**Kick-off: four-way pallet shuttle for rail racking**

Our rack customers store pallets in deep lanes off a cross aisle. They need one low, battery-driven vehicle that runs along the aisle, turns off into any lane without being carried, fetches or stores a pallet, and brings it back loaded. We expect 200 a year.

**Load and duty**
- Payload 1500 kg, on pallets of 1200 x 1000 or 1200 x 800 mm, runners along the 1200 and parallel to the aisle.
- 0.8 m/s with a pallet and at least 1.1 m/s empty, in both directions.
- Loaded stop within 0.5 m.
- Each change of direction, and each lift, within 2 s.
- Eight hours between charges; 48 V class, 1 kW rated drive power at any moment.

**The rack, which is fixed**
- Rail centre lines are 1048 mm apart in the aisle and 947 in the lanes.
- Guiding lips, 8 to 12 mm high, stand outside the rails, with faces 1122 and 1021 apart. At crossings they are cut away from 65 inboard to 45 outboard of the centre lines.
- Lane rails may have gaps of 30 mm at joints.
- Pallets rest 238 mm above the rail.
- At the vehicle's height the rack leaves 1250 mm along the lane and 1150 along the aisle.
- The rack's hoist allows 400 kg of vehicle.

**Conditions**
- Dry warehouse, 0 to 40 °C.
- Emergency stop to ISO 13850.
- A dead vehicle must be towable, and its load lowered by hand.
- Lifting gear must be serviceable from above; the service bay has no side access.

**Cost and making**
Factory cost should stay below EUR 11,000. We are a sheet-metal and machining shop. Tooling money covers a few small moulds and dies, and we can't hot-cast polyurethane.

---

**What the rack leaves us**

X runs along the aisle, Y along the lane, and heights count from the rail. The vehicle must pass under a pallet at 238 mm, lift it clear, and carry it in both directions. That gives four states: aisle wheels with plates down, lane wheels with plates down, lane wheels with plates up, and aisle wheels with plates up.

I plan on 300 kg of own mass; adding up the pieces gives nearer 340. With the pallet that is 1.84 t, or 4.5 kN on each of four wheels. I size wheels and axles for 7 kN, to cover shock.

**Two wheel sets, one of them on a bogie**

Steered wheels would have to swivel under load between the lips, so I use two fixed sets at right angles. The four aisle wheels sit on the frame. The lane wheels sit on a bogie that drops 32 mm: the first 16 bring it to the rail, and the other 16 raise the frame.

Lowering only the lane wheels, with their motor on the frame, would change the chain length at every drop. The bogie therefore carries its own motor, shaft and chains.

Aisle wheels are 140 mm in diameter and lane wheels 116. Idle wheels hang 16 above the rail, 4 over the highest lip. Each lane side has two driven wheels, 395 from the middle, and two idlers at 150. When an end wheel crosses a rail gap, the idlers still support the centre of gravity.

**One drive for wheel change and lift**

Separate drives for the two motions would be simpler to control, but would add a servo motor, gearbox and amplifier. The cost aim rules that out. Four sliding cams do both jobs in 170 mm of travel. A closed slot moves the bogie down and later up again; the cam's upper edge raises the plates 30. Each state has a flat, so a standing load does not push on the screws.

All ramps rise at 40 degrees. Changing wheels under the pallet lifts about 1765 kg, or 17.3 kN, and needs 17.3 x 32/38 = 14.6 kN of thrust. The 750 W motor gives 0.8 x 2.39 N m x 7 x 2π / 5 mm = 16.8 kN through a 7:1 gearbox and 5 mm screws. Ramps of 45 degrees would need 17.3 kN, which is over that rating.

Each screw has a right-hand and a left-hand half, so its two cams move apart and their thrusts cancel. One chain keeps both screws in step. The cams are 42CrMo4, 19 mm thick, with induction-hardened tracks. Contact at the loaded knees is estimated at 1400 MPa and needs an endurance test. On aisle wheels the pallet hangs on the cams' roller guides, about 4 kN a cam, so each cam has two guide blocks, 90 apart.

**Travel drives**

A motor in each driven wheel would need eight motors and amplifiers. Instead, each direction has one 1000 W motor, a 10:1 hollow-shaft gearbox and a cross shaft, with an 06B chain on each side driving two wheels. The wheels get 0.9 x 3.18 x 10 x 30/21 = 41 N m, and three times that at peak.

Rolling resistance, taken as 2 %, is 360 N, or 25 N m at the aisle wheels. At 3000 rpm the wheels turn at 210 rpm: 1.5 m/s in the aisle and 1.3 in the lane. Peak chain pull is 61 N m / 45.6 mm = 1.3 kN with both sides sharing, against 8.9 kN breaking load.

**Frame and guides**

A fully welded box would need boring on several sides after welding. I weld the inner walls, cross walls, floors and guide beds into an open frame, and mill the four guide seats in one set-up. The end walls are machined flat, with axle and bearing seats in one set-up, then dowelled and bolted on. At 200 a year, laser-cut S355 needs no dies.

Four upright 20 mm rods guide the bogie below and the lift carriers above. These carriers are aluminium in a steel frame: over the 884 mm rod spacing, 25 K changes the difference by 0.25 mm. One rod on each side is therefore held in a slider with 0.5 mm of room to the end wall.

**Wheels and covers**

Hubs are turned 6061 on two 6205 bearings, with the tread's middle between them. Hot-cast polyurethane would be the usual tread, but we can't pour it, so TPU is injected round the hub and keyed between two lips. Stub axles are turned 42CrMo4; the bearing seat sees 7 kN x 27 mm / 1534 mm³ = 123 MPa. That is without the notch at the seat's shoulder, which is drawn without a radius: a radius must be added and its fatigue strength worked out.

Deck and end housings are folded 1.9 mm stainless sheet. One end housing serves both sides: the hole that takes the right side's stop button, 50 beside the key, is plugged on the left. Side panels are 7.9 mm aluminium, thick enough for threads. Rubber buffers stand 10 proud, two on each face.

**Supply, stopping and cables**

The battery holds 51.2 V x 50 Ah = 2.56 kWh. Eight hours at an assumed mean of 280 W take 2.24. The drives work in turn, so rated drive power stays at 1 kW.

Four stop buttons, one on each face, act on a safety relay. The drives brake first; after 1 s their torque is cut, the contactor opens and the spring brakes close.

Cables run in a duct between the bays, and in clipped looms above the chains. Only the lane motor's two cables move, in a clipped loop beside the bogie. There are no hoses.

Motors, gearboxes, screws, roller guides, bearings, chains, battery and electrics are bought, except for the controller board.

**Assembly and service**

The frame is welded and milled, and gets its end walls. The cam and screw units go in from above, then the aisle and lift drives. The bogie's ties come up from below, and its carriers slide on from the sides. Rods, wheels, chains and electrics follow, then deck, plates and covers.

For service the plates are raised, which brings eight cone screws above the deck. With these out, the plates lift off and uncover the deck's eight screws. Once the deck is off, cams, rollers and drives lie open.

**Check against the brief**

- Payload 1500 kg: thrust and torque suffice by calculation, before guide friction; to be load tested. Creep and heat of the TPU tyres at 4.5 kN a wheel are not shown yet, and must be worked out first. Both pallet sizes lie across both plates.
- Loaded speed: met, held at 0.8 m/s by the controller. Empty speed: met, 1.3 m/s in the slower direction.
- Stop within 0.5 m: 123 N m / 70 mm gives 0.95 m/s² and 0.34 m, before reaction time; to be tested.
- Two-second moves: 1.7 s at worst at rated motor speed; starting and stopping to be tested.
- Eight hours: to be tested, as it rests on the assumed mean power.
- 48 V class and 1 kW rated drive power: met, with 51.2 V and at most one 1000 W motor at a time.
- Pallet height: met for a stiff pallet. Plates pass 8 under the pallet in the lane and carry it 22 above the supports; on aisle wheels this falls to 6, of which the pressed tyres take about 1. The sag of loaded pallets is to be tested.
- Rails and lips: met, with wheel tracks of 1048 and 947, 2 mm from each guide roller to its lip's face, 4 mm over the lips and about 3 with tyres pressed in. Corner blocks, guide rollers and the lane chain guards' brims hang lower and rely on the cut-outs: they reach 53 inboard and 35 outboard of the centre lines, within the 65 and 45.
- Rail gaps of 30 mm: the idlers keep the centre of gravity supported; to be tested.
- Plan size: met, 1126 along the lane over the antenna and 1039 along the aisle with the key in.
- Mass below 400 kg: met by estimate; to be weighed.
- 0 to 40 °C: the rods' float covers it; electrics to be tested.
- ISO 13850: to be tested. Each face has a stop button of its own, wired to the same safety relay; with buttons on the rear and left faces only, somebody in front or on the right would have none in reach.
- Rescue: a 24 V socket releases the travel brakes. The lift brake has no release; a hand key slips it with up to about 34 N m before friction. To be tested.
- Service from above: missed in part. Cams, rollers, lift chain and drives are open to inspection and greasing, but the guide rails' screws are undone from below. Before release the rails must get a fastening beside them that is undone from above, as the ball screws lie straight over their middle. Still to be worked out are a clamp that keeps the rails from tipping and fits under the guide blocks (each cam presses with about 4 kN, 41 outboard of the middle of a rail 20 wide, so the rail's inner edge must be held down with at least 4 x (41 - 10) / 20 = 6.2 kN), which run 3.3 above the beds, and cam positions in which a key reaches all its screws. The lift carriers' stop screws point to the ends, but with the deck off and the carriers raised they stand at 148 + 30 = 178, over the wheel guards at 160 and the trim at 168, and an angled key reaches them from above.
- Cost: not costed. Before release, pieces and assembly must be priced against the EUR 11,000, and the tyre moulds and the top rail's extrusion die against the tooling money. The shared lift drive, one motor per direction and laser-cut plates serve the cost aim.

The weak spots that stay open are the small lip clearance, the highly loaded cam knees, a thrust margin of 15 % before guide friction, and guide rollers that start 4 mm above the rail and so touch only 4 mm of the lowest lip. I still have to work out the guide friction, the knees' life, the tyres' creep and heat and the stub axles' fatigue strength, and to ask the rack customers how far the heights of rails and lips vary. The model still lacks the rail fastening that is undone from above, and the radius at the stub axles' bearing seats.

design.py (build123d, millimetres) builds the pieces and their assembly, and ends with product, the parts list, where each made piece names the folder of its shop programs. Its other words: bodies: what moves as one, the first standing still; joins: how the copies of a body hold; joints: a tree, each at 0 in the pose drawn; stops: copies that meet at the end of a range; couples: gears, screws, belts and cables; followers: pushed along until they touch; rolls: how it runs on the floor; cables: drawn only; order: each copy with the way it comes from, and how far; show: about six seconds of the product at work; along: threaded on before the wire is fixed; carries: the load of its use; yearly: how many are made in a year; spec: the ratings, loads, sizes and flows of such a product; drives: what moves each axis; tools: tool points with their payload; tolerances: datums, sizes and fits that matter, by piece. Part 1 of 5:

FILE: design.py
"""Four-way pallet shuttle. X runs along the aisle, Y along the lane, and heights count from the rail."""

import math
from functools import cache

from build123d import *


X, Y, Z = Vector(1, 0, 0), Vector(0, 1, 0), Vector(0, 0, 1)
SIDES = (1, -1)
CORNERS = ((1, -1), (-1, -1), (1, 1), (-1, 1))

# ISO metric threads
PITCH = {3: 0.5, 4: 0.7, 5: 0.8, 6: 1, 8: 1.25, 10: 1.5, 12: 1.75}
TAP_DRILL = {3: 2.5, 4: 3.3, 5: 4.2, 6: 5, 8: 6.8, 10: 8.5, 12: 10.2}
CLEARANCE = {3: 3.4, 4: 4.5, 5: 5.5, 6: 6.6, 8: 9, 10: 11, 12: 13.5}
CAP_HEAD = {3: 5.5, 4: 7, 5: 8.5, 6: 10, 8: 13, 10: 16, 12: 18}
COUNTERBORE = {6: 11, 8: 14.5, 10: 17.5, 12: 20}
HEX_KEY = {3: 2.5, 4: 3, 5: 4, 6: 5, 8: 6, 10: 8, 12: 10}
SINK = 2.24  # ISO 10642 head, in thread diameters
WELD_NUT = {4: (9, 3.5, 6), 5: (10, 4, 7), 6: (11, 5, 8)}  # DIN 929: across flats, height, hole in the sheet
DOWEL, DOWEL_TIGHT, DOWEL_SLIP, REAM_RELIEF = (8.01, 30), 7.98, 8.03, 0.5  # ISO 8734, 8 m6
PIN, PIN_TIGHT, PIN_SLIP, PIN_DEPTH = (6.01, 20), 5.98, 6.03, 10  # ISO 8734, 6 m6
LONG_DOWEL, LONG_DOWEL_TIGHT, LONG_DOWEL_SLIDE = (10.01, 45), 9.98, 10.07  # ISO 8734, 10 m6
WASHER = (10.5, 20, 2)  # ISO 7089

# The track that it runs on: rails with a guiding lip 8 to 12 high, which is cut away over 110 wherever two rails cross,
# from 65 inboard of the wheels' middle to 45 outboard. Taller parts of the rack stand outside the buffers and the key.
# On either wheel set the underside clears the lips by about 4, and by about 3 when the rated pallet presses the tyres in.

# Covers. The rear and left faces repeat the front and right ones. Each of the four has a stop button
HALF_LENGTH, HALF_WIDTH = 550, 503
SKIN_T, BEND_R = 1.9, 2
EDGE_BREAK = 0.3  # on the cut edges of covers, chain guards and lifting plates that a hand meets
DECK_Z, DECK_X, SKIRT_Z, DECK_FLANGE = 196, 458, 168, 16
BEVEL, BEVEL_ANGLE = 9, 60
BEVEL_DROP = BEVEL * math.tan(math.radians(BEVEL_ANGLE))
DECK_FLANGE_Y, DECK_RELIEF = 532, 3
DECK_SLOT_X, DECK_SLOT_Y = (361, 426), 462
DECK_SCREWS_X = (335, 433)
HATCH, HATCH_GAP, HATCH_REBATE, HATCH_FRAME_T, HATCH_HOLE = (492, 676), 0.7, 20, 3.04, 6.4
HATCH_SCREWS = [(sx * (HATCH[0] - HATCH_REBATE) / 2, k * (HATCH[1] - HATCH_REBATE) / 2) for sx in SIDES for k in (-1, 0, 1)]
PULL, PULL_HOLE, PULL_Y = (108, 40), (100, 32), 278
EYE_D, EYE_THREAD, EYE_HOLE, EYES = 30, 18, 18.5, [(145, sy * 383) for sy in SIDES]
PANEL_X, PANEL_Z, PANEL_T, PANEL_TIP_Z, ARCH_GAP = 452, (25, 148), 7.94, 100, 2
TRIM_T, LIGHT_Z, LIGHT = 3.04, 163.5, (896, 3, 3)
TRIM_SCREW_Z, TRIM_HOLE, LIGHT_LEAD = 156, 4.9, (-130, 3.5)
SENSOR, SENSOR_PROUD, SENSOR_EARS = (43, 19), 4, 58
SENSORS = ((157, 107, 0), (-197, 108, 0), (212, 98, 90))  # x, z, turn: two sensors, and the upright rescue socket
BUTTON_HOLE, ANTENNA_AT, KEY_Z = 22.3, (80, 83), 93
FRONT_STOP_AT, SECOND_BUTTON_Y = (-80, 83), -50  # beside the antenna, and beside the key
BUFFER, BUFFER_PITCH, BUFFER_FLOOR = (34, 76, 10), 40, 5
PANEL_BUFFER_Z, AISLE_BUFFER_AT = 90, (255, 83)
BACKING_T, BACKING_GAP = 7.94, 1  # behind an aisle buffer, and from there to the bogie's roller arm
AISLE_SENSOR, AISLE_SENSOR_AT, AISLE_SENSOR_EARS, AISLE_WINDOW = (20, 44, 32), (303, 88), 58, (16, 36)
CRANK_PLUG = (12, 10, 1.5)  # DIN 906, flush in the panel: thread, length, pitch
LEDGE_Z, HOUSING_X, HOUSING_Y, HOUSING_BOTTOM, HOUSING_ARCH_R = 136, 460, 524, 20, 52
HOUSING_SCREWS_Z, HOUSING_ARCH_MOUTH, HOUSING_NOTCH = (100, 120), 92, (44, 37)
TOP_RAIL_W, TOP_RAIL_SCREWS_Y = 19, (-495, -272, 0, 272, 495)
RAIL_CLIPS_Y, RAIL_CLIP_Z = (-420, -290, -90, 90, 290, 420), 156
BLOCK, BLOCK_Z, BLOCK_PITCH = (44.45, 75, 76.2), 49, 38
READER_Y, READER_Z, READER_L, READER_BORE = 507, 13, 90, (20, 50)  # over the aisle rail and the lane rail alike
SCRAPER, SCRAPER_AT, SCRAPER_PITCH = (9.525, 25.4, 49), (448.2, 51.5), 26
PLATE, PLATE_X, PLATE_TOP = (122, 954, 12.7), 379, 214
TREAD_GROOVE, TREAD_FIELD, TREAD_Y = (42, 8), 50, 378
TREAD_DEPTH = 0.8
BELLY, BELLY_T = (716, 200), 1.52
BELLY_SCREWS = [(sx * 260, sy * 88) for sx, sy in CORNERS]

# Chain guards
TRAY_X, TRAY_Y, TRAY_SCREWS_X = 457, 540, (-430, -150, 150, 430)
GUARD_X, GUARD_ROOF, GUARD_STAND, GUARD_SCREWS = (262, 457.5), 160, 35, ((270, 63), (450, 92), (440, 135))
HAT_X, HAT_Y, HAT_SCREWS_Y = (365, 422, 499), 459, (-340, -110, 110, 340)
GUARD_GAP = 3
CHAIN_GUIDE, RIDGE, RIDGE_RAMP, RIDGE_ROOM = (720, 16, 3), (5.2, 1.4), 20, 9.525  # ridge: width, height; room for the links on each side
EAR, EAR_OUT, EAR_PITCH, EAR_SLOT = (20, 11.6), 16.5, 196, (10.6, 8.2)
LIMITER, LIMITER_HEAD = (8, 3.1), (11, 0.8)  # the steel sleeve in each ear: diameter, height
GUIDE_DROP = 51.8  # from an axle to the sheet under its chain guide, whose ridge then lies just under the rollers

# Roller chain, ISO 606 06B-1
CHAIN_PITCH, ROLLER_D, CHAIN_H, CHAIN_W, CHAIN_INNER, TOOTH_W = 9.525, 6.35, 8.26, 13.5, 5.72, 5.3
WHEEL_TEETH, DRIVE_TEETH, LIFT_TEETH = 30, 21, 17
LINKS = {"Aisle": 198, "Lane": 202, "Lift": 164}
NEW_CHAIN = 1.0007  # the middle of its length tolerance
SEAT_R, FLANK_ANGLE, TOOTH_TIP = 3.25, 28, 2.2
TOOTH_RELIEF = (1.2, 4)  # ISO 606 side relief: off each side at the tip, and down the tooth
ROW = 12  # from a wall or a wheel to the middle of the chain; its connecting link reaches 10.05
SPROCKET_PCD, DRIVE_SPROCKET_L, LIFT_SPROCKET_L = 68, 28, 22
AISLE_TENSIONER, LANE_TENSIONER, LIFT_TENSIONER = (174, 77), (77, 105), (-244, 114)  # the screws of the idlers' eccentrics
THROW, ECCENTRIC_AF, ECCENTRIC_HEAD, SLEEVE = 5, 31.75, 5.5, (25.1, 31)

# Wheels
AXLE_Z, LANE_AXLE_Z, TYRE_T, TYRE_CROWN = 70, 74, 6, 0.3
AISLE_D, LANE_D = 140, 116
HAT_BRIM_Z = LANE_AXLE_Z - GUIDE_DROP - SKIN_T
AISLE_X, LANE_Y = 39 * CHAIN_PITCH, 41.5 * CHAIN_PITCH
WHEEL_W, IDLER_Y, TYRE_BED, RIM_LIP = 52, 150, 2, 5
RIM_W, DISH, DISH_SLOPE = 7, 7, 3
BALANCE_HOLE, BALANCE_ANGLES = (4, 3), (-5, 25, 85, 235)
CAP_D, CAP_T, CAP_RING_D, CAP_RING_W, CAP_RING_DEPTH = 66, 6, 18, 1.6, 0.5
SPOKE_W, SPOKE_H, SPOKE_FROM, SPOKE_ROUND, SPOKE_FILLET = 18, 10, 13, 3, 5
SPOKE_ANGLES = (49, 15, 75, 105)
CAP_SPIGOT, CAP_BORE, CAP_RECESS, CAP_PRESS, CAP_SEAT_D, CAP_RELIEF = 3.5, 36, 3, 0.09, 60, 1.5
WHEEL_BEARING, SHAFT_BEARING, SCREW_BEARING = (25, 52, 15), (25, 47, 12), (20, 47, 14)  # 6205; 6005; 7204 and 6204
BOSS_D, BOSS_H, HUB_LIP_D, BEARINGS_AT = 58, 3, 46, (-1, 26)  # the tread's crown lies between the bearings
HUB_BORE = WHEEL_BEARING[1] - 0.04  # the outer rings turn, in aluminium that runs warm; a lip and a circlip locate the first one
HUB_BORE_LIMITS = [-0.011, 0.019]  # ISO 286, 52 P7
CIRCLIP_AT = BEARINGS_AT[0] + WHEEL_BEARING[2]
CIRCLIP_GROOVE = (55, 2.15)  # DIN 472, 52 bore
STAND_OFF, STUB_SPIGOT, STUB_FLANGE, STUB_PCD, STUB_SHANK_D, STUB_SHOULDER_D = 2 * ROW, (32, 3), (74.5, 8), 54, 33, 31
END_WASHER = (32, 6.35)

# Frame: a weldment between two bolted end walls
FRAME_Z, END_WALL_Z, FRAME_TOP, FLOOR_T, FLOOR_LIP = 21, AXLE_Z - GUIDE_DROP, DECK_Z - SKIN_T, 3.04, (230, 20, 3.2)  # lip: half length, height, bend
FLOOR_TOP = FRAME_Z + FLOOR_T
END_T, INNER_T, CROSS_T, BED_T, HOLDER_T, BRACKET_T = 12.7, 15.88, 6.35, 12.7, 19.05, 9.53
END_Y = HALF_LENGTH - WHEEL_W - STAND_OFF  # outer face of the end walls
BAY_X, BAY_Y, GAP_Y = 274.6, END_Y - END_T, 69
INNER_X = BAY_X + INNER_T / 2
END_SCREW_Y, END_TIP_X = END_Y - END_T / 2, HALF_WIDTH - SKIN_T
WALL_SCREWS_Z, WALL_DOWELS_Z, WALL_DOWEL_DEPTH, BED_SCREW_PITCH = (48, 78, 178), (110, 145), 18, 48
NOTCH_TOP, NOTCH_R, COPE_Z, COPE_X = 116.5, 23, (68, 162), (-254, 242)
GREASE_WINDOW, CABLE_WINDOW, CABLE_WINDOW_AT, CRANK_HOLE = (205, 320, 48, 140), (64, 36, 8), (-130, 147), 12
LUG_T, LUG_REACH, RAIL_SEAT, BED_CLAMPS = 12.7, 62, (20.05, 183.5, 1.7), ((23, -150), (-23, 60), (23, 60))  # seat: width, start, depth
STAY, STAY_AT, CLIP_REACH = (30, 6.35, 166), (55, -352.7), 12
LOOP = {10: (170, 1), 6: (157, -1)}  # the cables to the bogie, by diameter: height at the stay, side of the clip's screw
LOOM_CLIPS_X, LOOM_CLIP_Z = (-345, -20, 120, 345), 170
HOLDER_Z, HOLDER_W, HOLDER_FROM = 114, 36, 422
FLOATING_W, FLOAT_PITCH, FLOAT = 54, 35, 0.5  # the float takes 0.1 of pitch error, and 0.25 for 25 K between steel frame and aluminium carriers

# Travel drives
SHAFT_D, SHAFT_LIP_D, SHAFT_PASSAGE, SHAFT_SEAT = 25.4, 42, 30, (46.99, 10.7)
KEY, GEARBOX_KEY = (8, 7, 4), (6.35, 6.35, 3.6)  # DIN 6885 and ASME B17.1: width, height, depth in the shaft
JOURNAL_D = SHAFT_BEARING[0]
JOURNAL_TIGHT, JOURNAL_SLIDE = JOURNAL_D + 0.01, JOURNAL_D - 0.02
AISLE_SHAFT, LANE_SHAFT_Z, SHAFT_TUBE = (228, 137), 100, (36, 40, 740)  # the tube keeps cables and fingers off the aisle shaft
GEARBOX, GEARBOX_HOLES, GEARBOX_NECK, TRAVEL_RATIO = 90, 70, 70, 10
AISLE_GEARBOX_Y, LANE_GEARBOX_X = GEARBOX / 2 - BAY_Y, -185
GEARBOX_KEY_L, END_KEY_L, GEARBOX_SINK, SET_SCREW_AT = 50.8, 22, 6, 21
SPROCKET_FOOT = SHAFT_BEARING[2] - SHAFT_SEAT[1]  # on the bearing's inner ring
END_ROOM = 1  # the end washers seat on the shaft and stay clear of the sprockets, so their screws don't load the bearings
SHAFT_OVERHANG = SPROCKET_FOOT + DRIVE_SPROCKET_L + END_ROOM
MOTOR, MOTOR_PILOT, MOTOR_PCD, MOTOR_SHAFT, MOTOR_FLANGE_T = 80, 70, 90, (19, 35), 10  # 80 frame servo flange
TRAVEL_MOTOR_L, LIFT_MOTOR_L = 195, 175
POST_X, ARM_Y, ARM_T, ARM_L, ARM_LEG = 250, AISLE_BUFFER_AT[0], 19.05, HALF_LENGTH - PANEL_T - END_Y, 24
POST_ARM_Z, LANE_ARM_Z, ARM_H, ARM_PITCH = 52, 66, 35, 18
GUIDE_ROLLER, GUIDE_OUT, GUIDE_TOP = (50, 14), 60, 18.6  # they run from 4 to 18 above the rail, 5 proud of caps and blocks

# Wheel change and pallet lift
# The cams have four working positions: aisle wheels with plates down, lane wheels with plates down,
# lane wheels with plates up, aisle wheels with plates up. A pallet stays lifted while the wheels change.
WHEEL_DROP, PALLET_LIFT, IDLE_GAP = 32, 30, LANE_AXLE_Z - LANE_D / 2
CAM_TRAVEL, DROP_RAMP, LIFT_RAMP, RETURN_RAMP = 170, (9.5, 47.5), (58.5, 94), (122.5, 160.5)  # each ramp has 40 degrees
SLOT_BEND_R, LIFT_BEND_R, EMPTY_KNEE_R, LOADED_KNEE_R = 17, 3, 22, 35  # of a roller's path: at a ramp's foot, and over its knee
OVERRUN = 2  # from the working positions to the hard stops
AISLE_EMPTY, LANE_EMPTY, LANE_LOADED, AISLE_LOADED = OVERRUN, 56.5, 108, CAM_TRAVEL - OVERRUN
CAM_ROLLER, ROLLER_Y, LANE_ROLLER_Z, LIFT_ROLLER_Z, SLOT_PLAY = (30, 14), 263, 110, 157, 0.3  # KR 30
STUD_SEAT, STUD_L = (12.03, 12), 25  # its plain shank, then M12 x 1.5
CAM_T, CAM_BOTTOM, CAM_NOSE, CAM_TAIL = 19.05, 51, 26, 25
NOSE_RELIEF, RELIEF_CORNER_R, RELIEF_FLOOR_R = (44, 26, 9), 7, 0.762  # length, height, depth: it passes a floating holder by 2
SCREW_X, SCREW_Z, SCREW_D, LEAD = 34.25 * CHAIN_PITCH, 139, 24.6, 5
SADDLE_W = 63.5
CAM_X = SCREW_X + (SADDLE_W + CAM_T) / 2
NUT, NUT_FLANGE, NUT_PCD, NUT_SEAT = (40, 41), (62, 48, 10), 51, 40.8  # DIN 69051 nut, 25 x 5
NUT_BLOCK_L, NUT_BLOCK_H, NUT_BLOCK_BELOW, NUT_BLOCK_AT = 44.45, 69.85, 40, 110
NUT_BOLTS, NUT_BOLT_Z, NUT_PINS_Z = 24, 109.5, (122, 150)
FLAG_X, FLAG_DEPTH = -20, 12
RAIL, RAIL_Y, RAIL_PITCH = (20, 350, 21), 273, 30  # size 20 roller guide
GUIDE_BLOCK, GUIDE_FLANGE_L, GUIDE_HOLES, GUIDE_BLOCK_PITCH = (63, 86, 30), 57.5, (53, 40), 90
FOOT_H, FOOT_AT, FOOT_BOLTS, FOOT_DOWELS, FOOT_DOWEL_DEPTH = 22.225, 75, 160, 186, 16
FOOT_L = 2 * (BAY_Y - ROLLER_Y + FOOT_AT - CAM_TRAVEL)  # it ends its travel on the end wall
BED_TOP = FRAME_Z + BED_T
RAIL_Z = BED_TOP - RAIL_SEAT[2]
FOOT_Z = RAIL_Z + GUIDE_BLOCK[2] + FOOT_H / 2
BEARING_BLOCK, BEARING_BLOCK_SEAT, BEARING_BLOCK_LIP, BEARING_BLOCK_Y = (63.5, 34.925, 69.85), 27.8, 40, 365
BEARING_BOLTS_AT = -9  # screws and dowels lie inboard of a block's middle, clear of the aisle gearbox and the motor bracket
BEARING_BLOCK_PITCH, BEARING_DOWEL_PITCH, BEARING_DOWEL_DEPTH, BLOCK_SHIM_T = 56, 31, 10, 1.9
BEARING_BLOCK_FOOT = BAY_X + INNER_T + BLOCK_SHIM_T - SCREW_X
SEAT_MOUTH = BEARING_BLOCK_Y + BEARING_BLOCK[1] / 2
FIXED_AT, FLOATING_AT = SEAT_MOUTH - BEARING_BLOCK_SEAT, SEAT_MOUTH - SCREW_BEARING[2] - 4  # the screw's two shoulders
COVER, COVER_HOLES, LOCK_NUT, SHAFT_CLIP = (56, 66, 4.76), (43, 52), (32, 11), (19, 2.6, 1.2)  # GUK M20 x 1; DIN 471
LIFT_MOTOR_AT, LIFT_BRACKET_Y, LIFT_GEARBOX_L, LIFT_RATIO = (-194, 66), 373, 95, 7
LIFT_PILOT, LIFT_PCD, LIFT_KEY = 50, 70, (6, 6, 3.5)
LIFT_ROW = LIFT_BRACKET_Y + BRACKET_T + ROW
LIFT_SPROCKET_Y = LIFT_ROW - TOOTH_W / 2
SCREW_END = LIFT_SPROCKET_Y + LIFT_SPROCKET_L
CARRIER_X, CARRIER_W, CARRIER_Y = 379, 44.45, 460
CARRIER_OUT = CARRIER_X + CARRIER_W
LANE_CARRIER_Z, LANE_CARRIER_H, CARRIER_STEP = 40, 88.9, (420, 103.5)
LIFT_CARRIER_H, LIFT_CARRIER_TOP = 69.85, PLATE_TOP - PLATE[2]
ROD_X, ROD_Y, ROD_Z, ROD_FLAT, BUSH = 397, 442, (20, 200), (0.8, 9), (20, 23, 30)
ROD_D, ROD_GROUND = BUSH[0], BUSH[0] - 0.02  # f7: 0.06 of play in the bushes, which stay wholly on the rods
PLATE_STUD_X, PLATE_STUDS_Y = 405, (-380, -40, 40, 380)
PLATE_STUD, PLATE_STUD_NECK, PLATE_SOCKET = (15.6, 18), 11, (16, 25.5)  # diameter, and length or depth
CONE_SCREW, CONE_TIP, CONE_SCREW_DOWN, CONE_GAP = (8, 12), 2, 10, 0.5  # ISO 4027; below the plate, and from its tip to the stud's neck
STOP_X, STOP_Z, STOP_D, STOP_SLOT = 416, 148, 8, 10
TIE_Y, TIE_T, TIE_Z, TIE_FLARE, ARCH_TOP, ARCH_LEG = 47, 19.05, (55, 114), (340, 365, 124), 189.5, 40
TIE_SCREWS_Z, TIE_PIN_Z, TIE_SINK = (66.5, 89.5, 112.5), 78, (21, 13)
SWITCH_Z, SWITCH_GAP = 179, 2
SWITCH_X = SCREW_X + FLAG_X - DOWEL[0] / 2 - SWITCH_GAP
SWITCHES_Y = [NUT_BLOCK_AT - ROLLER_Y - s for s in (AISLE_EMPTY, LANE_EMPTY, LANE_LOADED, AISLE_LOADED)]

# Electrics
BATTERY, BATTERY_AT, BATTERY_FOOT = (316, 228, 156), (31, -196), 14
BATTERY_SCREWS = [(BATTERY_AT[0] + sx * (BATTERY[0] + BATTERY_FOOT) / 2, BATTERY_AT[1] + sy * 80) for sx, sy in CORNERS]
SPREADER, SPREADER_AT = (352, 256, 6.35), (25, 236)
SPREADER_TOP = FLOOR_TOP + SPREADER[2]
SPREADER_SCREWS = [(SPREADER_AT[0] + sx * (SPREADER[0] / 2 - 9), SPREADER_AT[1] + sy * (SPREADER[1] / 2 - 9)) for sx, sy in CORNERS]
DRIVE, DRIVE_EARS, DRIVES_AT = (36, 150, 90), 162, [(x, 270) for x in (-120, -78, -36)]
CONTACTOR_AT, CONTACTOR_EARS, FUSE_AT, FUSE_EARS = (30, 138), 72, (130, 138), 84
PRECHARGE, PRECHARGE_AT, PRECHARGE_EARS = (60, 30, 34), (162, 215), 72
CHOPPER, CHOPPER_AT, CHOPPER_EARS = (104, 50, 40), (-82, 142), 116
BOARD, BOARD_AT, BOARD_HOLES, SPACER_H = (120, 80, 1.6), (75, 222), (110, 70), 10
BOARD_PLUGS = {
    "safety": (-36, 31), "supply": (-16, 32), "radio": (6, 31), "rear trunk": (33.25, 31), "precharge": (-51, 7),
    "permit": (-53, -13), "release": (-53, -23), "drives": (-36, -31), "battery": (-14, -31), "front trunk": (26, -31)}
DIN_RAIL, DIN_AT, DIN_SCREWS = (204, 35, 7.5), (92, 318), 186
MODULE = (90, 84)  # depth and height of the rail modules
MODULES = {"Safety relay": (26, 45), "Converter": (70, 40), "Radio": (106, 30), "Distribution block": (151, 54)}  # x, width
JUNCTION, JUNCTION_EARS, JUNCTIONS_AT = (150, 30, 22), 164, [(-60, -338), (0, 425)]
CHARGE_PAD, CHARGE_AT, CHARGE_SCREWS, CHARGE_BOSS, CHARGE_PLUG = (110, 56, 8), (172, 425), 96, (74, 44, 5), (74, 30, 24)
DUCT, DUCT_Y, DUCT_Z, DUCT_WALL = (25, 40), (-190, 100), 139, 1.5


def facing(at, way, across=None):
    """A place whose z points that way."""
    return Plane(origin=at, z_dir=way, x_dir=across or (Y if abs(way.X) > 0.5 else X)).location


def corner(sx, sy, x, y, z):
    """A place at one corner, with x and y pointing outward."""
    return Plane(origin=(sx * x, sy * y, z), x_dir=sx * X, z_dir=sx * sy * Z).location


def turned(side):
    """The half turn that takes a piece to the other side."""
    return Rot(0, 0, 0 if side > 0 else 180)


def circle_of(pcd, count, start=45):
    angles = [math.radians(start + 360 * k / count) for k in range(count)]
    return [(pcd / 2 * math.cos(a), pcd / 2 * math.sin(a)) for a in angles]


def square_of(wide, high):
    return [(sx * wide / 2, sy * high / 2) for sx, sy in CORNERS]


UP = (Align.CENTER, Align.CENTER, Align.MIN)
DOWN = (Align.CENTER, Align.CENTER, Align.MAX)


def drill(spots, way, d, depth):
    with Locations(*[facing(at, way) for at in spots]):
        Cylinder(d / 2, depth, align=UP, mode=Mode.SUBTRACT)


def tap(spots, way, m, depth):
    """Blind threads, drilled two pitches deeper."""
    drill(spots, way, TAP_DRILL[m], depth + 2 * PITCH[m])
    drill(spots, way, m, depth)


def ream(spots, way, d, depth):
    """Blind, with the drilled hole a little deeper."""
    drill(spots, way, round(d - 0.5, 1), depth + REAM_RELIEF)
    drill(spots, way, d, depth)


def countersink(spots, way, m):
    with Locations(*[facing(at, way) for at in spots]):
        Cone(SINK * m / 2, m / 2, (SINK - 1) * m / 2, align=UP, mode=Mode.SUBTRACT)


def counterbore(spots, way, m, depth, through):
    drill(spots, way, CLEARANCE[m], through)
    drill(spots, way, COUNTERBORE[m], depth)


def lead_in(spots, way, d, size=0.5):
    with Locations(*[facing(at, way) for at in spots]):
        Cone(d / 2 + size, d / 2, size, align=UP, mode=Mode.SUBTRACT)


def window(x0, x1, y0, y1, r):
    with Locations(((x0 + x1) / 2, (y0 + y1) / 2)):
        RectangleRounded(abs(x1 - x0), abs(y1 - y0), r, mode=Mode.SUBTRACT)


def outline(points):
    """A sketch through corners (x, y) or (x, y, radius)."""
    with BuildSketch() as sketch:
        corners = [p[:2] for p in points]
        area = sum(a[0] * b[1] - a[1] * b[0] for a, b in zip(corners, corners[1:] + corners[:1]))
        Polygon(*(corners if area > 0 else corners[::-1]), align=None)
        for x, y, r in (p for p in points if len(p) == 3):
            fillet(sketch.vertices().sort_by_distance((x, y, 0))[0], r)
    return sketch.sketch


def both_ways(half):
    """Corners on the right, followed by their mirror images."""
    return [*half, *[(-p[0], *p[1:]) for p in reversed(half)]]


def spin(profile):
    """Adds the solid that corners (radius, z) sweep about z."""
    revolve(Plane.XZ * outline(profile), Axis.Z)


def pitch_radius(teeth):
    return CHAIN_PITCH / 2 / math.sin(math.pi / teeth)


def shoulder_radius(teeth):
    """The largest shroud that ISO 606 allows beside the teeth."""
    return math.floor(10 * (CHAIN_PITCH / math.tan(math.pi / teeth) - 1.04 * CHAIN_H - 0.76)) / 20


def tooth_rim(teeth, z):
    """Corners (radius, z) of the tips of a row that starts at z. They taper, to lead the chain's plates on."""
    tip, (side, down) = pitch_radius(teeth) + TOOTH_TIP, TOOTH_RELIEF
    return [(tip - down, z), (tip, z + side), (tip, z + TOOTH_W - side), (tip - down, z + TOOTH_W)]


def tooth_gap(teeth):
    """Roller seat and flanks of one gap, on the x axis."""
    r, a = pitch_radius(teeth), math.radians(FLANK_ANGLE)
    foot = (r - SEAT_R * math.sin(a), SEAT_R * math.cos(a))
    tip = (foot[0] + 2 * SEAT_R * math.cos(a) * 0.7, foot[1] + 2 * SEAT_R * math.sin(a) * 0.7)
    with BuildSketch() as gap:
        with BuildLine():
            ThreePointArc(foot, (r - SEAT_R, 0), (foot[0], -foot[1]))
            Polyline((foot[0], -foot[1]), (tip[0], -tip[1]), tip, foot)
        make_face()
    return gap.sketch


def cut_teeth(teeth, z0, z1):
    with BuildSketch(Plane.XY.offset(z0)) as gaps:
        with PolarLocations(0, teeth):
            add(tooth_gap(teeth))
    extrude(gaps.sketch, amount=z1 - z0, mode=Mode.SUBTRACT)


def cut_keyway(bore, key, z0, z1):
    """A keyway in a hub, toward +x."""
    with Locations((0, 0, z0)):
        Box(keyway_reach(bore, key), key[0], z1 - z0, align=(Align.MIN, Align.CENTER, Align.MIN), mode=Mode.SUBTRACT)


def keyway_reach(bore, key):
    return bore / 2 - key[2] + key[1] + 0.3


def key_seat_sketch(d, key, spans):
    """The floors of key seats in a shaft along z, toward +x; each span is the straight part."""
    with BuildSketch(Plane.YZ.offset(d / 2 - key[2])) as seats:
        for z0, z1 in spans:
            with Locations((0, (z0 + z1) / 2)):
                SlotCenterToCenter(abs(z1 - z0), key[0], rotation=90)
    return seats.sketch


def cut_key_seats(d, key, spans):
    extrude(key_seat_sketch(d, key, spans), amount=key[2] + 1, mode=Mode.SUBTRACT)


# Frame: laser-cut plates, MAG fillet welded

BED_SCREWS = [(SCREW_X + s * BED_SCREW_PITCH / 2, FRAME_Z + BED_T / 2) for s in SIDES]
FLOAT_DOWELS = [(s * FLOAT_PITCH / 2 - ROD_X, 0, HOLDER_Z) for s in SIDES]


@cache
def make_end_wall():
    """Carries two aisle wheels, and is dowelled and bolted to the weldment. Forks lift the shuttle under these walls. The outer face is y = 0."""
    ledge = LEDGE_Z - SKIN_T
    both_sides = lambda spots: [Vector(sx * x, 0, z) for sx in SIDES for x, z in spots]
    with BuildPart() as wall:
        with BuildSketch(Plane.XZ):
            add(outline(both_ways([(END_TIP_X, END_WALL_Z), (END_TIP_X, ledge, 4), (PANEL_X, ledge, 6), (PANEL_X, FRAME_TOP)])))
            window(-130, 130, 48, 108, 20)
            window(-70, 140, 126, 156, 14)
            with Locations(CABLE_WINDOW_AT):
                RectangleRounded(*CABLE_WINDOW, mode=Mode.SUBTRACT)
        extrude(amount=-END_T)
        stubs = both_sides([(AISLE_X, AXLE_Z)])
        drill(stubs, Y, *STUB_SPIGOT)
        lead_in(stubs, Y, STUB_SPIGOT[0])
        drill([at + (x, 0, z) for at in stubs for x, z in circle_of(STUB_PCD, 4)], Y, 8, END_T)
        seats = both_sides([AISLE_SHAFT])
        drill(seats, Y, *SHAFT_SEAT)
        lead_in(seats, Y, SHAFT_SEAT[0])
        drill(seats, Y, SHAFT_LIP_D, END_T)
        counterbore([seats[0] + (x, 0, z) for x, z in square_of(GEARBOX_HOLES, GEARBOX_HOLES)], Y, 8, GEARBOX_SINK, END_T)
        drill(both_sides([(POST_X, POST_ARM_Z + s * ARM_PITCH / 2) for s in SIDES]), Y, CLEARANCE[8], END_T)
        blocks = [(sx * (HALF_WIDTH - BLOCK[0] / 2), END_T, BLOCK_Z + s * BLOCK_PITCH / 2) for sx, s in CORNERS]
        drill(blocks, -Y, CLEARANCE[8], END_T)
        countersink(blocks, -Y, 8)
        drill(both_sides([(INNER_X, z) for z in WALL_SCREWS_Z]), Y, CLEARANCE[10], END_T)
        drill(both_sides([(INNER_X, z) for z in WALL_DOWELS_Z]), Y, DOWEL_SLIP, END_T)
        drill(both_sides(BED_SCREWS), Y, CLEARANCE[6], END_T)
        countersink(both_sides(BED_SCREWS), Y, 6)
        drill(both_sides([AISLE_TENSIONER]), Y, 10, END_T)
        drill(both_sides([(SCREW_X, SCREW_Z)]), Y, CRANK_HOLE, END_T)
        drill(FLOAT_DOWELS, Y, LONG_DOWEL_TIGHT, END_T)
        drill([(-ROD_X, 0, HOLDER_Z)], Y, CLEARANCE[8], END_T)  # for the floating holder's set screw
        tap([*both_sides(GUARD_SCREWS), *[(x, 0, LOOM_CLIP_Z) for x in LOOM_CLIPS_X]], Y, 5, 8.5)
        tray = [(x, END_T / 2, END_WALL_Z) for x in TRAY_SCREWS_X]
        tap(tray, Z, 4, 10)
        lead_in(tray, Z, 4, 0.7)
        with BuildSketch(Plane.XZ):
            with Locations(*[(sx * STOP_X, STOP_Z + PALLET_LIFT / 2) for sx in SIDES]):
                SlotCenterToCenter(PALLET_LIFT + 2 * OVERRUN, STOP_SLOT, rotation=90)
        extrude(amount=-END_T, mode=Mode.SUBTRACT)
        tap([(sx * x, END_T / 2, FRAME_TOP) for sx in SIDES for x in DECK_SCREWS_X], -Z, 5, 10)
        for sx in SIDES:
            tap([(sx * END_TIP_X, END_T / 2, z) for z in HOUSING_SCREWS_Z], -sx * X, 5, 10)
    return wall.part


@cache
def make_inner_wall():
    """Carries the cams' load to the end walls. The bogie's ties pass under its notch, whose round corners
    stay near 120 MPa with the rated pallet. The ball nuts are greased through its windows, from the hatch."""
    y0, y1, z0, z1 = GREASE_WINDOW
    with BuildPart() as wall:
        with BuildSketch(Plane.YZ):
            add(outline(both_ways([(GAP_Y, NOTCH_TOP - NOTCH_R), (GAP_Y, FRAME_Z), (BAY_Y, FRAME_Z), (BAY_Y, FRAME_TOP)])))
            with Locations((0, NOTCH_TOP - NOTCH_R)):
                SlotCenterToCenter(2 * GAP_Y, 2 * NOTCH_R, mode=Mode.SUBTRACT)
            for sy in SIDES:
                window(sy * y0, sy * y1, z0, z1, 25)
            window(LIFT_ROW - ROW, LIFT_ROW + ROW, LIFT_TENSIONER[1] - 40, SCREW_Z + 36, 11)
        extrude(amount=INNER_T / 2, both=True)
        face = -INNER_T / 2
        for d, pitch in ((CLEARANCE[8], BEARING_BLOCK_PITCH), (DOWEL_TIGHT, BEARING_DOWEL_PITCH)):
            drill([(face, sy * (BEARING_BLOCK_Y + BEARING_BOLTS_AT), SCREW_Z + s * pitch / 2) for sy, s in CORNERS], X, d, INNER_T)
        drill([(face, y, SWITCH_Z) for y in SWITCHES_Y], X, 12, INNER_T)  # M12 x 1
        for sy in SIDES:
            tap([(0, sy * BAY_Y, z) for z in WALL_SCREWS_Z], -sy * Y, 10, 25)
            drill([(0, sy * BAY_Y, z) for z in WALL_DOWELS_Z], -sy * Y, DOWEL_TIGHT, WALL_DOWEL_DEPTH)
    return wall.part


@cache
def make_cross_wall():
    """One each side of the bogie's ties. Its ends are coped, which keeps the welds off the inner walls' notches."""
    with BuildPart() as wall:
        with BuildSketch(Plane.XZ):
            add(outline(both_ways([(BAY_X, FRAME_Z), (BAY_X, FRAME_TOP - HATCH_FRAME_T)])))
            window(LANE_GEARBOX_X - 49, LANE_GEARBOX_X + 49, FRAME_Z + 6, LANE_SHAFT_Z + 49, 4)
            window(-110, 188, 50, 170, 12)
            for x in COPE_X:
                window(x, math.copysign(BAY_X + 20, x), *COPE_Z, 8)
            with Locations(AISLE_SHAFT):
                Circle(SHAFT_TUBE[1] / 2 + 0.2, mode=Mode.SUBTRACT)
        extrude(amount=CROSS_T / 2, both=True)
    return wall.part


def ears(at, pitch, way=X):
    return [tuple(Vector(at) + s * pitch / 2 * way)[:2] for s in SIDES]


# The weld nuts of each floor: thread, the side that they lie on, places
FLOOR_NUTS = {
    -1: [(6, -Z, BATTERY_SCREWS), (5, -Z, ears(JUNCTIONS_AT[0], JUNCTION_EARS)), (5, Z, BELLY_SCREWS[:2])],
    1: [(5, -Z, [*ears(JUNCTIONS_AT[1], JUNCTION_EARS), *ears(CHARGE_AT, CHARGE_SCREWS), *SPREADER_SCREWS]), (5, Z, BELLY_SCREWS[2:])],
}
FLOOR_EDGE = BAY_Y - 0.5
FLOOR_BEND = FLOOR_EDGE - FLOOR_LIP[2] - FLOOR_T


def floor_face(side, tongue):
    """One half of the floor in the flat, with the tongue for its lip up to that y."""
    x, relief = FLOOR_LIP[0], FLOOR_BEND - FLOOR_T
    half = [(BAY_X, GAP_Y + CROSS_T), (BAY_X, FLOOR_EDGE), (x + 4, FLOOR_EDGE), (x + 4, relief), (x, relief), (x, tongue)]
    with BuildSketch() as face:
        add(outline(both_ways([(x, side * y) for x, y in half])))
        for m, _, spots in FLOOR_NUTS[side]:
            with Locations(*spots):
                Circle(WELD_NUT[m][2] / 2, mode=Mode.SUBTRACT)
        if side > 0:
            with Locations(CHARGE_AT):
                RectangleRounded(CHARGE_BOSS[0] + 1, CHARGE_BOSS[1] + 1, 4, mode=Mode.SUBTRACT)
    return face.sketch


def floor_sheet(side):
    """Welded on three sides; a lip stiffens the fourth."""
    half, high, bend = FLOOR_LIP
    with BuildPart() as sheet:
        extrude(floor_face(side, FLOOR_BEND), amount=FLOOR_T, dir=Z)
        lip = Plane.YZ * folded([(FLOOR_EDGE, high), (FLOOR_EDGE, 0), (FLOOR_BEND - 1, 0)], FLOOR_T, bend)
        extrude(turned(side) * lip, amount=half, both=True)
    return sheet.part


@cache
def make_battery_floor():
    return floor_sheet(-1)


@cache
def make_drive_floor():
    return floor_sheet(1)


RAIL_HOLES = [(0, (k - 5) * RAIL_PITCH) for k in range(11)]


def rail_seat():
    """A groove that fits the rail, and runs out at the bed's end."""
    with BuildSketch() as seat:
        with Locations((0, -RAIL_SEAT[1])):
            RectangleRounded(RAIL_SEAT[0], RAIL_SEAT[1] + BAY_Y - RAIL_Y + 12, 8.2, align=(Align.CENTER, Align.MIN))
    return seat.sketch


@cache
def make_rail_bed():
    """Its origin lies under the middle of the rail. The seats are milled in the weldment, before the end walls go on."""
    with BuildPart() as bed:
        with Locations((0, (GAP_Y + BAY_Y) / 2 - RAIL_Y, 0)):
            Box(2 * (SCREW_X - BAY_X - INNER_T), BAY_Y - GAP_Y, BED_T, align=DOWN)
        extrude(rail_seat(), amount=-RAIL_SEAT[2], mode=Mode.SUBTRACT)
        drill(RAIL_HOLES, -Z, CLEARANCE[6], BED_T)
        drill(BED_CLAMPS, -Z, CLEARANCE[8], BED_T)
        tap([(x - SCREW_X, BAY_Y - RAIL_Y, z - BED_TOP) for x, z in BED_SCREWS], -Y, 6, 14)
    return bed.part


@cache
def make_stop_lug():
    """A gusset between bed and wall, and the cam foot's inner stop."""
    high = FOOT_Z + FOOT_H / 2 - BED_TOP
    with BuildPart() as lug:
        extrude(Plane.XZ * outline([(5, 0), (LUG_REACH, 0), (LUG_REACH, high, 12), (0, high), (0, 5)]), amount=LUG_T / 2, both=True)
    return lug.part


CLIP_SCREWS_Z = {d: z + side * CLIP_REACH for d, (z, side) in LOOP.items()}


@cache
def make_cable_stay():
    """Holds the fixed end of the cable loop to the bogie. Its face is y = 0."""
    with BuildPart() as stay:
        extrude(Plane.XZ * outline(both_ways([(STAY[0] / 2, FLOOR_TOP), (STAY[0] / 2, FLOOR_TOP + STAY[2], 6)])), amount=STAY[1])
        drill([(0, 0, z) for z in CLIP_SCREWS_Z.values()], -Y, 5, STAY[1])
    return stay.part


@cache
def make_rod_holder():
    """Holds the fixed rod of a side, which takes the lane drive's pull."""
    with BuildPart() as holder:
        front, back = HOLDER_FROM - ROD_Y, BAY_Y - ROD_Y
        extrude(outline(both_ways([(HOLDER_W / 2, front, 8), (HOLDER_W / 2, back)])), amount=HOLDER_T / 2, both=True)
        drill([(0, 0, HOLDER_T / 2)], -Z, ROD_D, HOLDER_T)
        drill([(HOLDER_W / 2, 0, 0)], -X, 8, HOLDER_W / 2)
    return holder.part


@cache
def make_floating_holder():
    """Holds the other rod of a side. It slides along y on two dowels in the end wall, and the carriers' bushes set its place."""
    front, back = HOLDER_FROM - ROD_Y, BAY_Y - FLOAT - ROD_Y
    dowels = [(s * FLOAT_PITCH / 2, back, 0) for s in SIDES]
    with BuildPart() as holder:
        extrude(outline(both_ways([(FLOATING_W / 2, front, 3), (FLOATING_W / 2, back)])), amount=HOLDER_T / 2, both=True)
        drill([(0, 0, HOLDER_T / 2)], -Z, ROD_D, HOLDER_T)
        lead_in([(0, 0, HOLDER_T / 2)], -Z, ROD_D)
        drill(dowels, -Y, LONG_DOWEL_SLIDE, back - front)
        lead_in(dowels, -Y, LONG_DOWEL_SLIDE)
        drill([(0, back, 0)], -Y, 8, back)
    return holder.part


@cache
def make_motor_bracket():
    """Holds the lift gearbox, whose shaft drops through the slot, and the lift chain's idler. Its origin lies on the gearbox axis."""
    left, low = -BAY_X - LIFT_MOTOR_AT[0], FLOOR_TOP - LIFT_MOTOR_AT[1]
    x, z, _ = Vector(LIFT_TENSIONER) - LIFT_MOTOR_AT
    screws = [(x, BRACKET_T, z) for x, z in circle_of(LIFT_PCD, 4)]
    with BuildPart() as bracket:
        with BuildSketch(Plane.XZ):
            add(outline([(left, low), (42, low), (42, 42, 12), (x + 24, 42, 4), (x + 24, z + 24, 12), (left, z + 24)]))
            Circle(LIFT_PILOT / 2 + 0.2, mode=Mode.SUBTRACT)
            Rectangle(SCREW_BEARING[0] + 2, 60, align=(Align.CENTER, Align.MIN), mode=Mode.SUBTRACT)
        extrude(amount=-BRACKET_T)
        drill(screws, -Y, CLEARANCE[6], BRACKET_T)
        countersink(screws, -Y, 6)
        drill([(x, 0, z)], Y, 10, BRACKET_T)
    return bracket.part


# Bogie: carries the eight lane wheels and their drive

LANE_WHEELS_Y = (LANE_Y, -LANE_Y, IDLER_Y, -IDLER_Y)


def rod_bores(top, height):
    spots = [(ROD_X - CARRIER_X, sy * ROD_Y, top) for sy in SIDES]
    drill(spots, -Z, BUSH[1], height)
    lead_in(spots, -Z, BUSH[1])


def roller_threads(z):
    spots = [(0, sy * ROLLER_Y, z) for sy in SIDES]
    drill(spots, X, 12, CARRIER_W)  # M12 x 1.5
    drill(spots, X, *STUD_SEAT)


@cache
def make_lane_carrier():
    """The inner face is x = 0."""
    step_y, step_z = CARRIER_STEP
    top = LANE_CARRIER_Z + LANE_CARRIER_H
    with BuildPart() as carrier:
        half = [(CARRIER_Y, LANE_CARRIER_Z), (CARRIER_Y, step_z), (step_y, step_z), (step_y, top)]
        extrude(Plane.YZ * outline(both_ways(half)), amount=CARRIER_W)
        stubs = [Vector(CARRIER_W, y, LANE_AXLE_Z) for y in LANE_WHEELS_Y]
        drill(stubs, -X, *STUB_SPIGOT)
        lead_in(stubs, -X, STUB_SPIGOT[0])
        tap([at + (0, y, z) for at in stubs for y, z in circle_of(STUB_PCD, 4)], -X, 8, 19)
        seat = [(CARRIER_W, 0, LANE_SHAFT_Z)]
        drill(seat, -X, *SHAFT_SEAT)
        lead_in(seat, -X, SHAFT_SEAT[0])
        drill(seat, -X, SHAFT_LIP_D, SHAFT_SEAT[1] + 3)
        drill(seat, -X, SHAFT_PASSAGE, CARRIER_W)
        ties = [(CARRIER_W, sy * (TIE_Y + TIE_T / 2), z) for sy in SIDES for z in TIE_SCREWS_Z]
        drill(ties, -X, CLEARANCE[10], CARRIER_W)
        drill(ties, -X, *TIE_SINK)
        ream([(0, sy * (TIE_Y + TIE_T / 2), TIE_PIN_Z) for sy in SIDES], X, PIN_SLIP, PIN_DEPTH + 1)
        counterbore([(0, sy * ARM_Y, LANE_ARM_Z + s * ARM_PITCH / 2) for sy, s in CORNERS], X, 8, 10, CARRIER_W)
        tap([(CARRIER_W, sy * LANE_TENSIONER[0], LANE_TENSIONER[1]) for sy in SIDES], -X, 10, 19)
        tap([(CARRIER_W / 2, y, LANE_CARRIER_Z) for y in HAT_SCREWS_Y], Z, 5, 10)
        roller_threads(LANE_ROLLER_Z)
        rod_bores(step_z, step_z - LANE_CARRIER_Z)
    return carrier.part


TIE_JIG_HOLES = [(x, -TIE_T / 2, sum(TIE_Z) / 2) for x in (-330, 0, 330)]  # for the fixture that welds and mills the pair


def tie_bar(corners):
    with BuildPart() as tie:
        extrude(Plane.XZ * outline(corners), amount=TIE_T / 2, both=True)
        drill(TIE_JIG_HOLES, Y, CLEARANCE[8], TIE_T)
        for sx in SIDES:
            tap([(sx * CARRIER_X, 0, z) for z in TIE_SCREWS_Z], -sx * X, 10, 24)
            drill([(sx * CARRIER_X, 0, TIE_PIN_Z)], -sx * X, PIN_TIGHT, PIN_DEPTH)
    return tie.part


def tie_end(end):
    """Flared, for the moment of the overhung wheels."""
    return [(end, TIE_Z[0]), (end, TIE_FLARE[2]), (*TIE_FLARE[1:], 10), (TIE_FLARE[0], TIE_Z[1], 20)]


def straight_tie_corners(end):
    return both_ways(tie_end(end))


def arched_tie_corners(end):
    (low, high), gap, ends = TIE_Z, GEARBOX / 2 + 2, straight_tie_corners(end)
    a, b, crown = LANE_GEARBOX_X - gap, LANE_GEARBOX_X + gap, LANE_SHAFT_Z + gap
    over = [(b + ARCH_LEG, high, 15), (b + ARCH_LEG, ARCH_TOP, 30), (a - ARCH_LEG, ARCH_TOP, 30), (a - ARCH_LEG, high, 4)]
    return [(a, low), (a, crown, 5), (b, crown, 5), (b, low), *ends[:4], *over, *ends[4:]]


@cache
def make_straight_tie():
    """Both ties are milled to length after welding, as they set the spacing of the guide bushes."""
    return tie_bar(straight_tie_corners(CARRIER_X))


@cache
def make_arched_tie():
    """The lane gearmotor passes under its arch."""
    return tie_bar(arched_tie_corners(CARRIER_X))

@cache
def make_gearbox_bracket():
    """Welded between the ties."""
    with BuildPart() as bracket:
        with BuildSketch(Plane.YZ):
            Rectangle(2 * TIE_Y, GEARBOX)
            Circle(SHAFT_LIP_D / 2, mode=Mode.SUBTRACT)
        extrude(amount=BRACKET_T)
        drill([(0, y, z) for y, z in square_of(GEARBOX_HOLES, GEARBOX_HOLES)], X, CLEARANCE[8], BRACKET_T)
    return bracket.part


def roller_arm(z, reach, bottom, top):
    """Reaches out between the chain's strands, and holds a guide roller under its leg."""
    low, high, leg = z - ARM_H / 2, z + ARM_H / 2, reach - ARM_LEG
    corners = [(0, low), (leg, low, 8), (leg, bottom), (reach, bottom), (reach, top), (leg, top), (leg, high, 8), (0, high)]
    extrude(Plane.XZ * outline(corners), amount=ARM_T / 2, both=True)
    tap([(0, 0, z + s * ARM_PITCH / 2) for s in SIDES], X, 8, 20)
    tap([(GUIDE_OUT, 0, bottom)], Z, 8, 17)


@cache
def make_roller_arm():
    """Its leg stands behind an aisle buffer, and leads a blow into the bogie, the guide rods and the frame."""
    with BuildPart() as arm:
        roller_arm(LANE_ARM_Z, END_TIP_X - BACKING_T - BACKING_GAP - CARRIER_OUT, GUIDE_TOP + IDLE_GAP, AISLE_BUFFER_AT[1] + BUFFER[1] / 2)
    return arm.part


@cache
def make_panel_post():
    """A roller arm that also carries the side panel, a buffer and the trim. For towing, M6 eyes take the place of the buffer's screws."""
    with BuildPart() as post:
        roller_arm(POST_ARM_Z, ARM_L, GUIDE_TOP, SKIRT_Z - 1)
        tap([(ARM_L, 0, PANEL_BUFFER_Z + k * BUFFER_PITCH / 2) for k in (-1, 0, 1)], -X, 6, 14)
        tap([(ARM_L, 0, TRIM_SCREW_Z)], -X, 4, 10)
    return post.part


# Cam drive and pallet lift

def cam_track(z, ramps, radii, beyond):
    """The path of a roller's centre, in the cam's (y, z). ramps: the span and the rise of each. The cam moves toward +y."""
    points = [(beyond, z)]
    for (start, end), rise in ramps:
        points += [(-start, z), (-end, z + rise)]
        z += rise
    with BuildLine() as track:
        FilletPolyline(*points, (-CAM_TRAVEL - beyond, z), radius=radii)
    return track.wire()


def swept(track, r):
    with BuildSketch() as band:
        with BuildLine():
            add(track.offset_2d(r))
        make_face()
    return band.sketch


CAM_FOOT_BOLTS = [(-FOOT_AT + s * FOOT_BOLTS / 2, FOOT_Z) for s in SIDES]
CAM_DOWELS = [(-FOOT_AT + s * FOOT_DOWELS / 2, FOOT_Z) for s in SIDES]
CAM_NUT_BOLTS = [(-NUT_BLOCK_AT + s * NUT_BOLTS / 2, NUT_BOLT_Z) for s in SIDES]


def nose_relief():
    """The floor of a pocket in the cam's +x face, which runs out at its nose."""
    length, high, deep = NOSE_RELIEF
    with BuildSketch(Plane.YZ.offset(CAM_T / 2 - deep)) as relief:
        with Locations((CAM_NOSE, HOLDER_Z)):
            RectangleRounded(2 * length, high, RELIEF_CORNER_R)
    return relief.sketch


@cache
def make_cam():
    """The closed slot lowers the lane wheels, the upper edge raises the lifting plate, and the slot then draws the wheels up again.
    Both tracks are induction hardened to 56 HRC and greased; with the rated pallet their knees of R20 bear about 1400 MPa."""
    r, tail = CAM_ROLLER[0] / 2, -CAM_TRAVEL - CAM_TAIL
    low, high = LIFT_ROLLER_Z, LIFT_ROLLER_Z + PALLET_LIFT
    edge = cam_track(low, [(LIFT_RAMP, PALLET_LIFT)], [LIFT_BEND_R, LOADED_KNEE_R], 2 * CAM_NOSE)
    slot = cam_track(LANE_ROLLER_Z, [(DROP_RAMP, -WHEEL_DROP), (RETURN_RAMP, WHEEL_DROP)], [SLOT_BEND_R, EMPTY_KNEE_R, LOADED_KNEE_R, SLOT_BEND_R], 1)
    with BuildPart() as relief:
        extrude(nose_relief(), amount=NOSE_RELIEF[2])
        fillet(relief.edges().group_by(Axis.X)[0], RELIEF_FLOOR_R)
    with BuildPart() as cam:
        with BuildSketch(Plane.YZ):
            add(outline([(tail, CAM_BOTTOM, 5), (CAM_NOSE, CAM_BOTTOM, 5), (CAM_NOSE, low), (-LIFT_RAMP[0], low), (-LIFT_RAMP[1], high), (tail, high)]))
            add(swept(edge, r), mode=Mode.SUBTRACT)
            add(swept(slot, r + SLOT_PLAY / 2), mode=Mode.SUBTRACT)
        extrude(amount=CAM_T / 2, both=True)
        add(relief.part, mode=Mode.SUBTRACT)
        drill([(-CAM_T / 2, y, z) for y, z in CAM_FOOT_BOLTS], X, 10, CAM_T)
        drill([(-CAM_T / 2, y, z) for y, z in CAM_NUT_BOLTS], X, 8, CAM_T)
        drill([(-CAM_T / 2, y, z) for y, z in CAM_DOWELS], X, DOWEL_SLIP, CAM_T)
        drill([(-CAM_T / 2, -NUT_BLOCK_AT, z) for z in NUT_PINS_Z], X, PIN_SLIP, CAM_T)
    return cam.part


FOOT_SINK, NUT_BLOCK_SINK = 11, 10
GUIDE_BLOCK_SCREWS = [(x, y + s * GUIDE_BLOCK_PITCH / 2, FOOT_H / 2) for s in SIDES for x, y in square_of(*GUIDE_HOLES)]


@cache
def make_cam_foot():
    """Joins both ends of a cam to its two guide blocks, which carry the pallet when the shuttle stands on its aisle wheels."""
    with BuildPart() as foot:
        Box(SADDLE_W, FOOT_L, FOOT_H)
        drill(GUIDE_BLOCK_SCREWS, -Z, CLEARANCE[6], FOOT_H)
        counterbore([(-SADDLE_W / 2, s * FOOT_BOLTS / 2, 0) for s in SIDES], X, 10, FOOT_SINK, SADDLE_W)
        ream([(SADDLE_W / 2, s * FOOT_DOWELS / 2, 0) for s in SIDES], -X, DOWEL_TIGHT, FOOT_DOWEL_DEPTH)
    return foot.part


@cache
def make_nut_block():
    """Dowelled to a cam; its ball nut finds the screw's axis in a wide seat before the flange is tightened.
    Both faces are tapped, so one piece serves all four cams."""
    with BuildPart() as block:
        with Locations((0, 0, -NUT_BLOCK_BELOW)):
            Box(SADDLE_W, NUT_BLOCK_L, NUT_BLOCK_H, align=UP)
        drill([(0, -NUT_BLOCK_L / 2, 0)], Y, NUT_SEAT, NUT_BLOCK_L)
        for sy in SIDES:
            lead_in([(0, sy * NUT_BLOCK_L / 2, 0)], -sy * Y, NUT_SEAT)
            tap([(x, sy * NUT_BLOCK_L / 2, z) for x, z in circle_of(NUT_PCD, 4)], -sy * Y, 6, 14)
        counterbore([(-SADDLE_W / 2, s * NUT_BOLTS / 2, NUT_BOLT_Z - SCREW_Z) for s in SIDES], X, 8, NUT_BLOCK_SINK, SADDLE_W)
        ream([(SADDLE_W / 2, 0, z - SCREW_Z) for z in NUT_PINS_Z], -X, PIN_TIGHT, PIN_DEPTH)
        ream([(FLAG_X, 0, NUT_BLOCK_H - NUT_BLOCK_BELOW)], -Z, DOWEL_TIGHT, FLAG_DEPTH)
    return block.part


@cache
def make_bearing_block():
    """In front it holds the screw's paired thrust bearings, behind its floating one. The seat opens toward +y."""
    mouth, foot = BEARING_BLOCK[1] / 2, BEARING_BLOCK_FOOT
    with BuildPart() as block:
        with Locations((foot, 0, 0)):
            Box(*BEARING_BLOCK, align=(Align.MIN, Align.CENTER, Align.CENTER))
        drill([(0, mouth, 0)], -Y, SCREW_BEARING[1], BEARING_BLOCK_SEAT)
        lead_in([(0, mouth, 0)], -Y, SCREW_BEARING[1])
        drill([(0, mouth, 0)], -Y, BEARING_BLOCK_LIP, BEARING_BLOCK[1])
        tap([(x, mouth, z) for x, z in square_of(*COVER_HOLES)], -Y, 6, 13)
        tap([(foot, BEARING_BOLTS_AT, s * BEARING_BLOCK_PITCH / 2) for s in SIDES], X, 8, 14.5)
        ream([(foot, BEARING_BOLTS_AT, s * BEARING_DOWEL_PITCH / 2) for s in SIDES], X, DOWEL_SLIP, BEARING_DOWEL_DEPTH + 0.5)
    return block.part


@cache
def make_bearing_cover():
    """Clamps the outer rings of the thrust bearings."""
    with BuildPart() as cover:
        with BuildSketch():
            RectangleRounded(*COVER[:2], 5)
            Circle(BEARING_BLOCK_LIP / 2, mode=Mode.SUBTRACT)
        extrude(amount=COVER[2])
        drill(square_of(*COVER_HOLES), Z, CLEARANCE[6], COVER[2])
    return cover.part


@cache
def make_block_shim():
    """Under a bearing block. At assembly it is packed or ground until the screw lies over its rails."""
    with BuildPart() as shim:
        with BuildSketch(Plane.YZ):
            RectangleRounded(*BEARING_BLOCK[1:], 2)
        extrude(amount=-BLOCK_SHIM_T)
        drill([(0, BEARING_BOLTS_AT, s * pitch / 2) for s in SIDES for pitch in (BEARING_BLOCK_PITCH, BEARING_DOWEL_PITCH)], -X, CLEARANCE[8], BLOCK_SHIM_T)
    return shim.part


ROD_L = ROD_Z[1] - ROD_Z[0]


@cache
def make_guide_rod():
    """Guides a lane carrier below its holder and a lift carrier above it. A set screw bears on its flat."""
    r = ROD_GROUND / 2
    with BuildPart() as rod:
        spin([(0, 0), (r - 1, 0), (r, 1), (r, ROD_L - 1), (r - 1, ROD_L), (0, ROD_L)])
        with Locations((ROD_D / 2, 0, HOLDER_Z - ROD_Z[0])):
            Box(2 * ROD_FLAT[0], ROD_D, ROD_FLAT[1], mode=Mode.SUBTRACT)
    return rod.part


CONE_SCREW_Z = LIFT_CARRIER_TOP - CONE_SCREW_DOWN
LIFT_WINDOWS = [(sy * 130, LIFT_CARRIER_TOP - LIFT_CARRIER_H / 2) for sy in SIDES]
LIFT_WINDOW = (112, 38)


@cache
def make_lift_carrier():
    """The beam under a lifting plate. The inner face is x = 0. Raised, it shows its four cone screws above the deck."""
    bottom = LIFT_CARRIER_TOP - LIFT_CARRIER_H
    with BuildPart() as carrier:
        with BuildSketch(Plane.YZ):
            add(outline(both_ways([(CARRIER_Y, bottom), (CARRIER_Y, LIFT_CARRIER_TOP)])))
            with Locations(*LIFT_WINDOWS):
                SlotOverall(*LIFT_WINDOW, mode=Mode.SUBTRACT)
        extrude(amount=CARRIER_W)
        roller_threads(LIFT_ROLLER_Z)
        spots = [(ROD_X - CARRIER_X, sy * ROD_Y, bottom) for sy in SIDES]
        drill(spots, Z, BUSH[1], LIFT_CARRIER_H)
        lead_in(spots, Z, BUSH[1])
        sockets = [(PLATE_STUD_X - CARRIER_X, y, LIFT_CARRIER_TOP) for y in PLATE_STUDS_Y]
        drill(sockets, -Z, *PLATE_SOCKET)
        lead_in(sockets, -Z, PLATE_SOCKET[0], 1)
        drill([(CARRIER_W, y, CONE_SCREW_Z) for y in PLATE_STUDS_Y], -X, CONE_SCREW[0], CARRIER_OUT - PLATE_STUD_X)
        for sy in SIDES:
            tap([(STOP_X - CARRIER_X, sy * CARRIER_Y, STOP_Z)], -sy * Y, 6, 13)
    return carrier.part


def tread_sketch():
    """A basket weave: four fields of three grooves, each field square to its neighbours."""
    with BuildSketch() as weave:
        with PolarLocations(0, 4), Locations((TREAD_FIELD / 2, TREAD_FIELD / 2)), GridLocations(TREAD_FIELD / 3, 0, 3, 1):
            SlotOverall(*TREAD_GROOVE, rotation=90)  # round ends
    return Pos(0, TREAD_Y) * weave.sketch


@cache
def make_lifting_plate():
    """Held by four studs under it, with a tread against slipping at each end. It lifts off once the cone screws are out."""
    with BuildPart() as plate:
        with BuildSketch():
            RectangleRounded(*PLATE[:2], 3)
        extrude(amount=PLATE[2])
        with BuildSketch(Plane.XY.offset(PLATE[2])), PolarLocations(0, 2):
            add(tread_sketch())
        extrude(amount=-TREAD_DEPTH, mode=Mode.SUBTRACT)
        tap([(PLATE_STUD_X - PLATE_X, y, 0) for y in PLATE_STUDS_Y], Z, 6, 8.7)
    return plate.part


def plate_stud_profile():
    """Neck, 45 degree flank and head, from the plate downward."""
    (d, length), neck = PLATE_STUD, PLATE_STUD_NECK / 2
    flank = CONE_GAP - CONE_TIP / 2 - CONE_SCREW_DOWN
    return [(neck, 0), (neck, flank), (d / 2, flank - d / 2 + neck), (d / 2, -length)]


@cache
def make_plate_stud():
    """Screwed under a lifting plate. A cone screw in the carrier bears on its flank, and draws the plate down."""
    bore = CLEARANCE[6] / 2
    with BuildPart() as stud:
        spin([(bore, 0), *plate_stud_profile(), (bore, -PLATE_STUD[1])])
    return stud.part


# Wheels: z points outward, from the back of the wheel

BEARINGS_END = BEARINGS_AT[1] + WHEEL_BEARING[2]
STUB_END, END_THREAD = BEARINGS_END - 0.5, (8, 17)
STUB_SCREWS = [(x, y, STUB_FLANGE[1] - STAND_OFF) for x, y in circle_of(STUB_PCD, 4)]
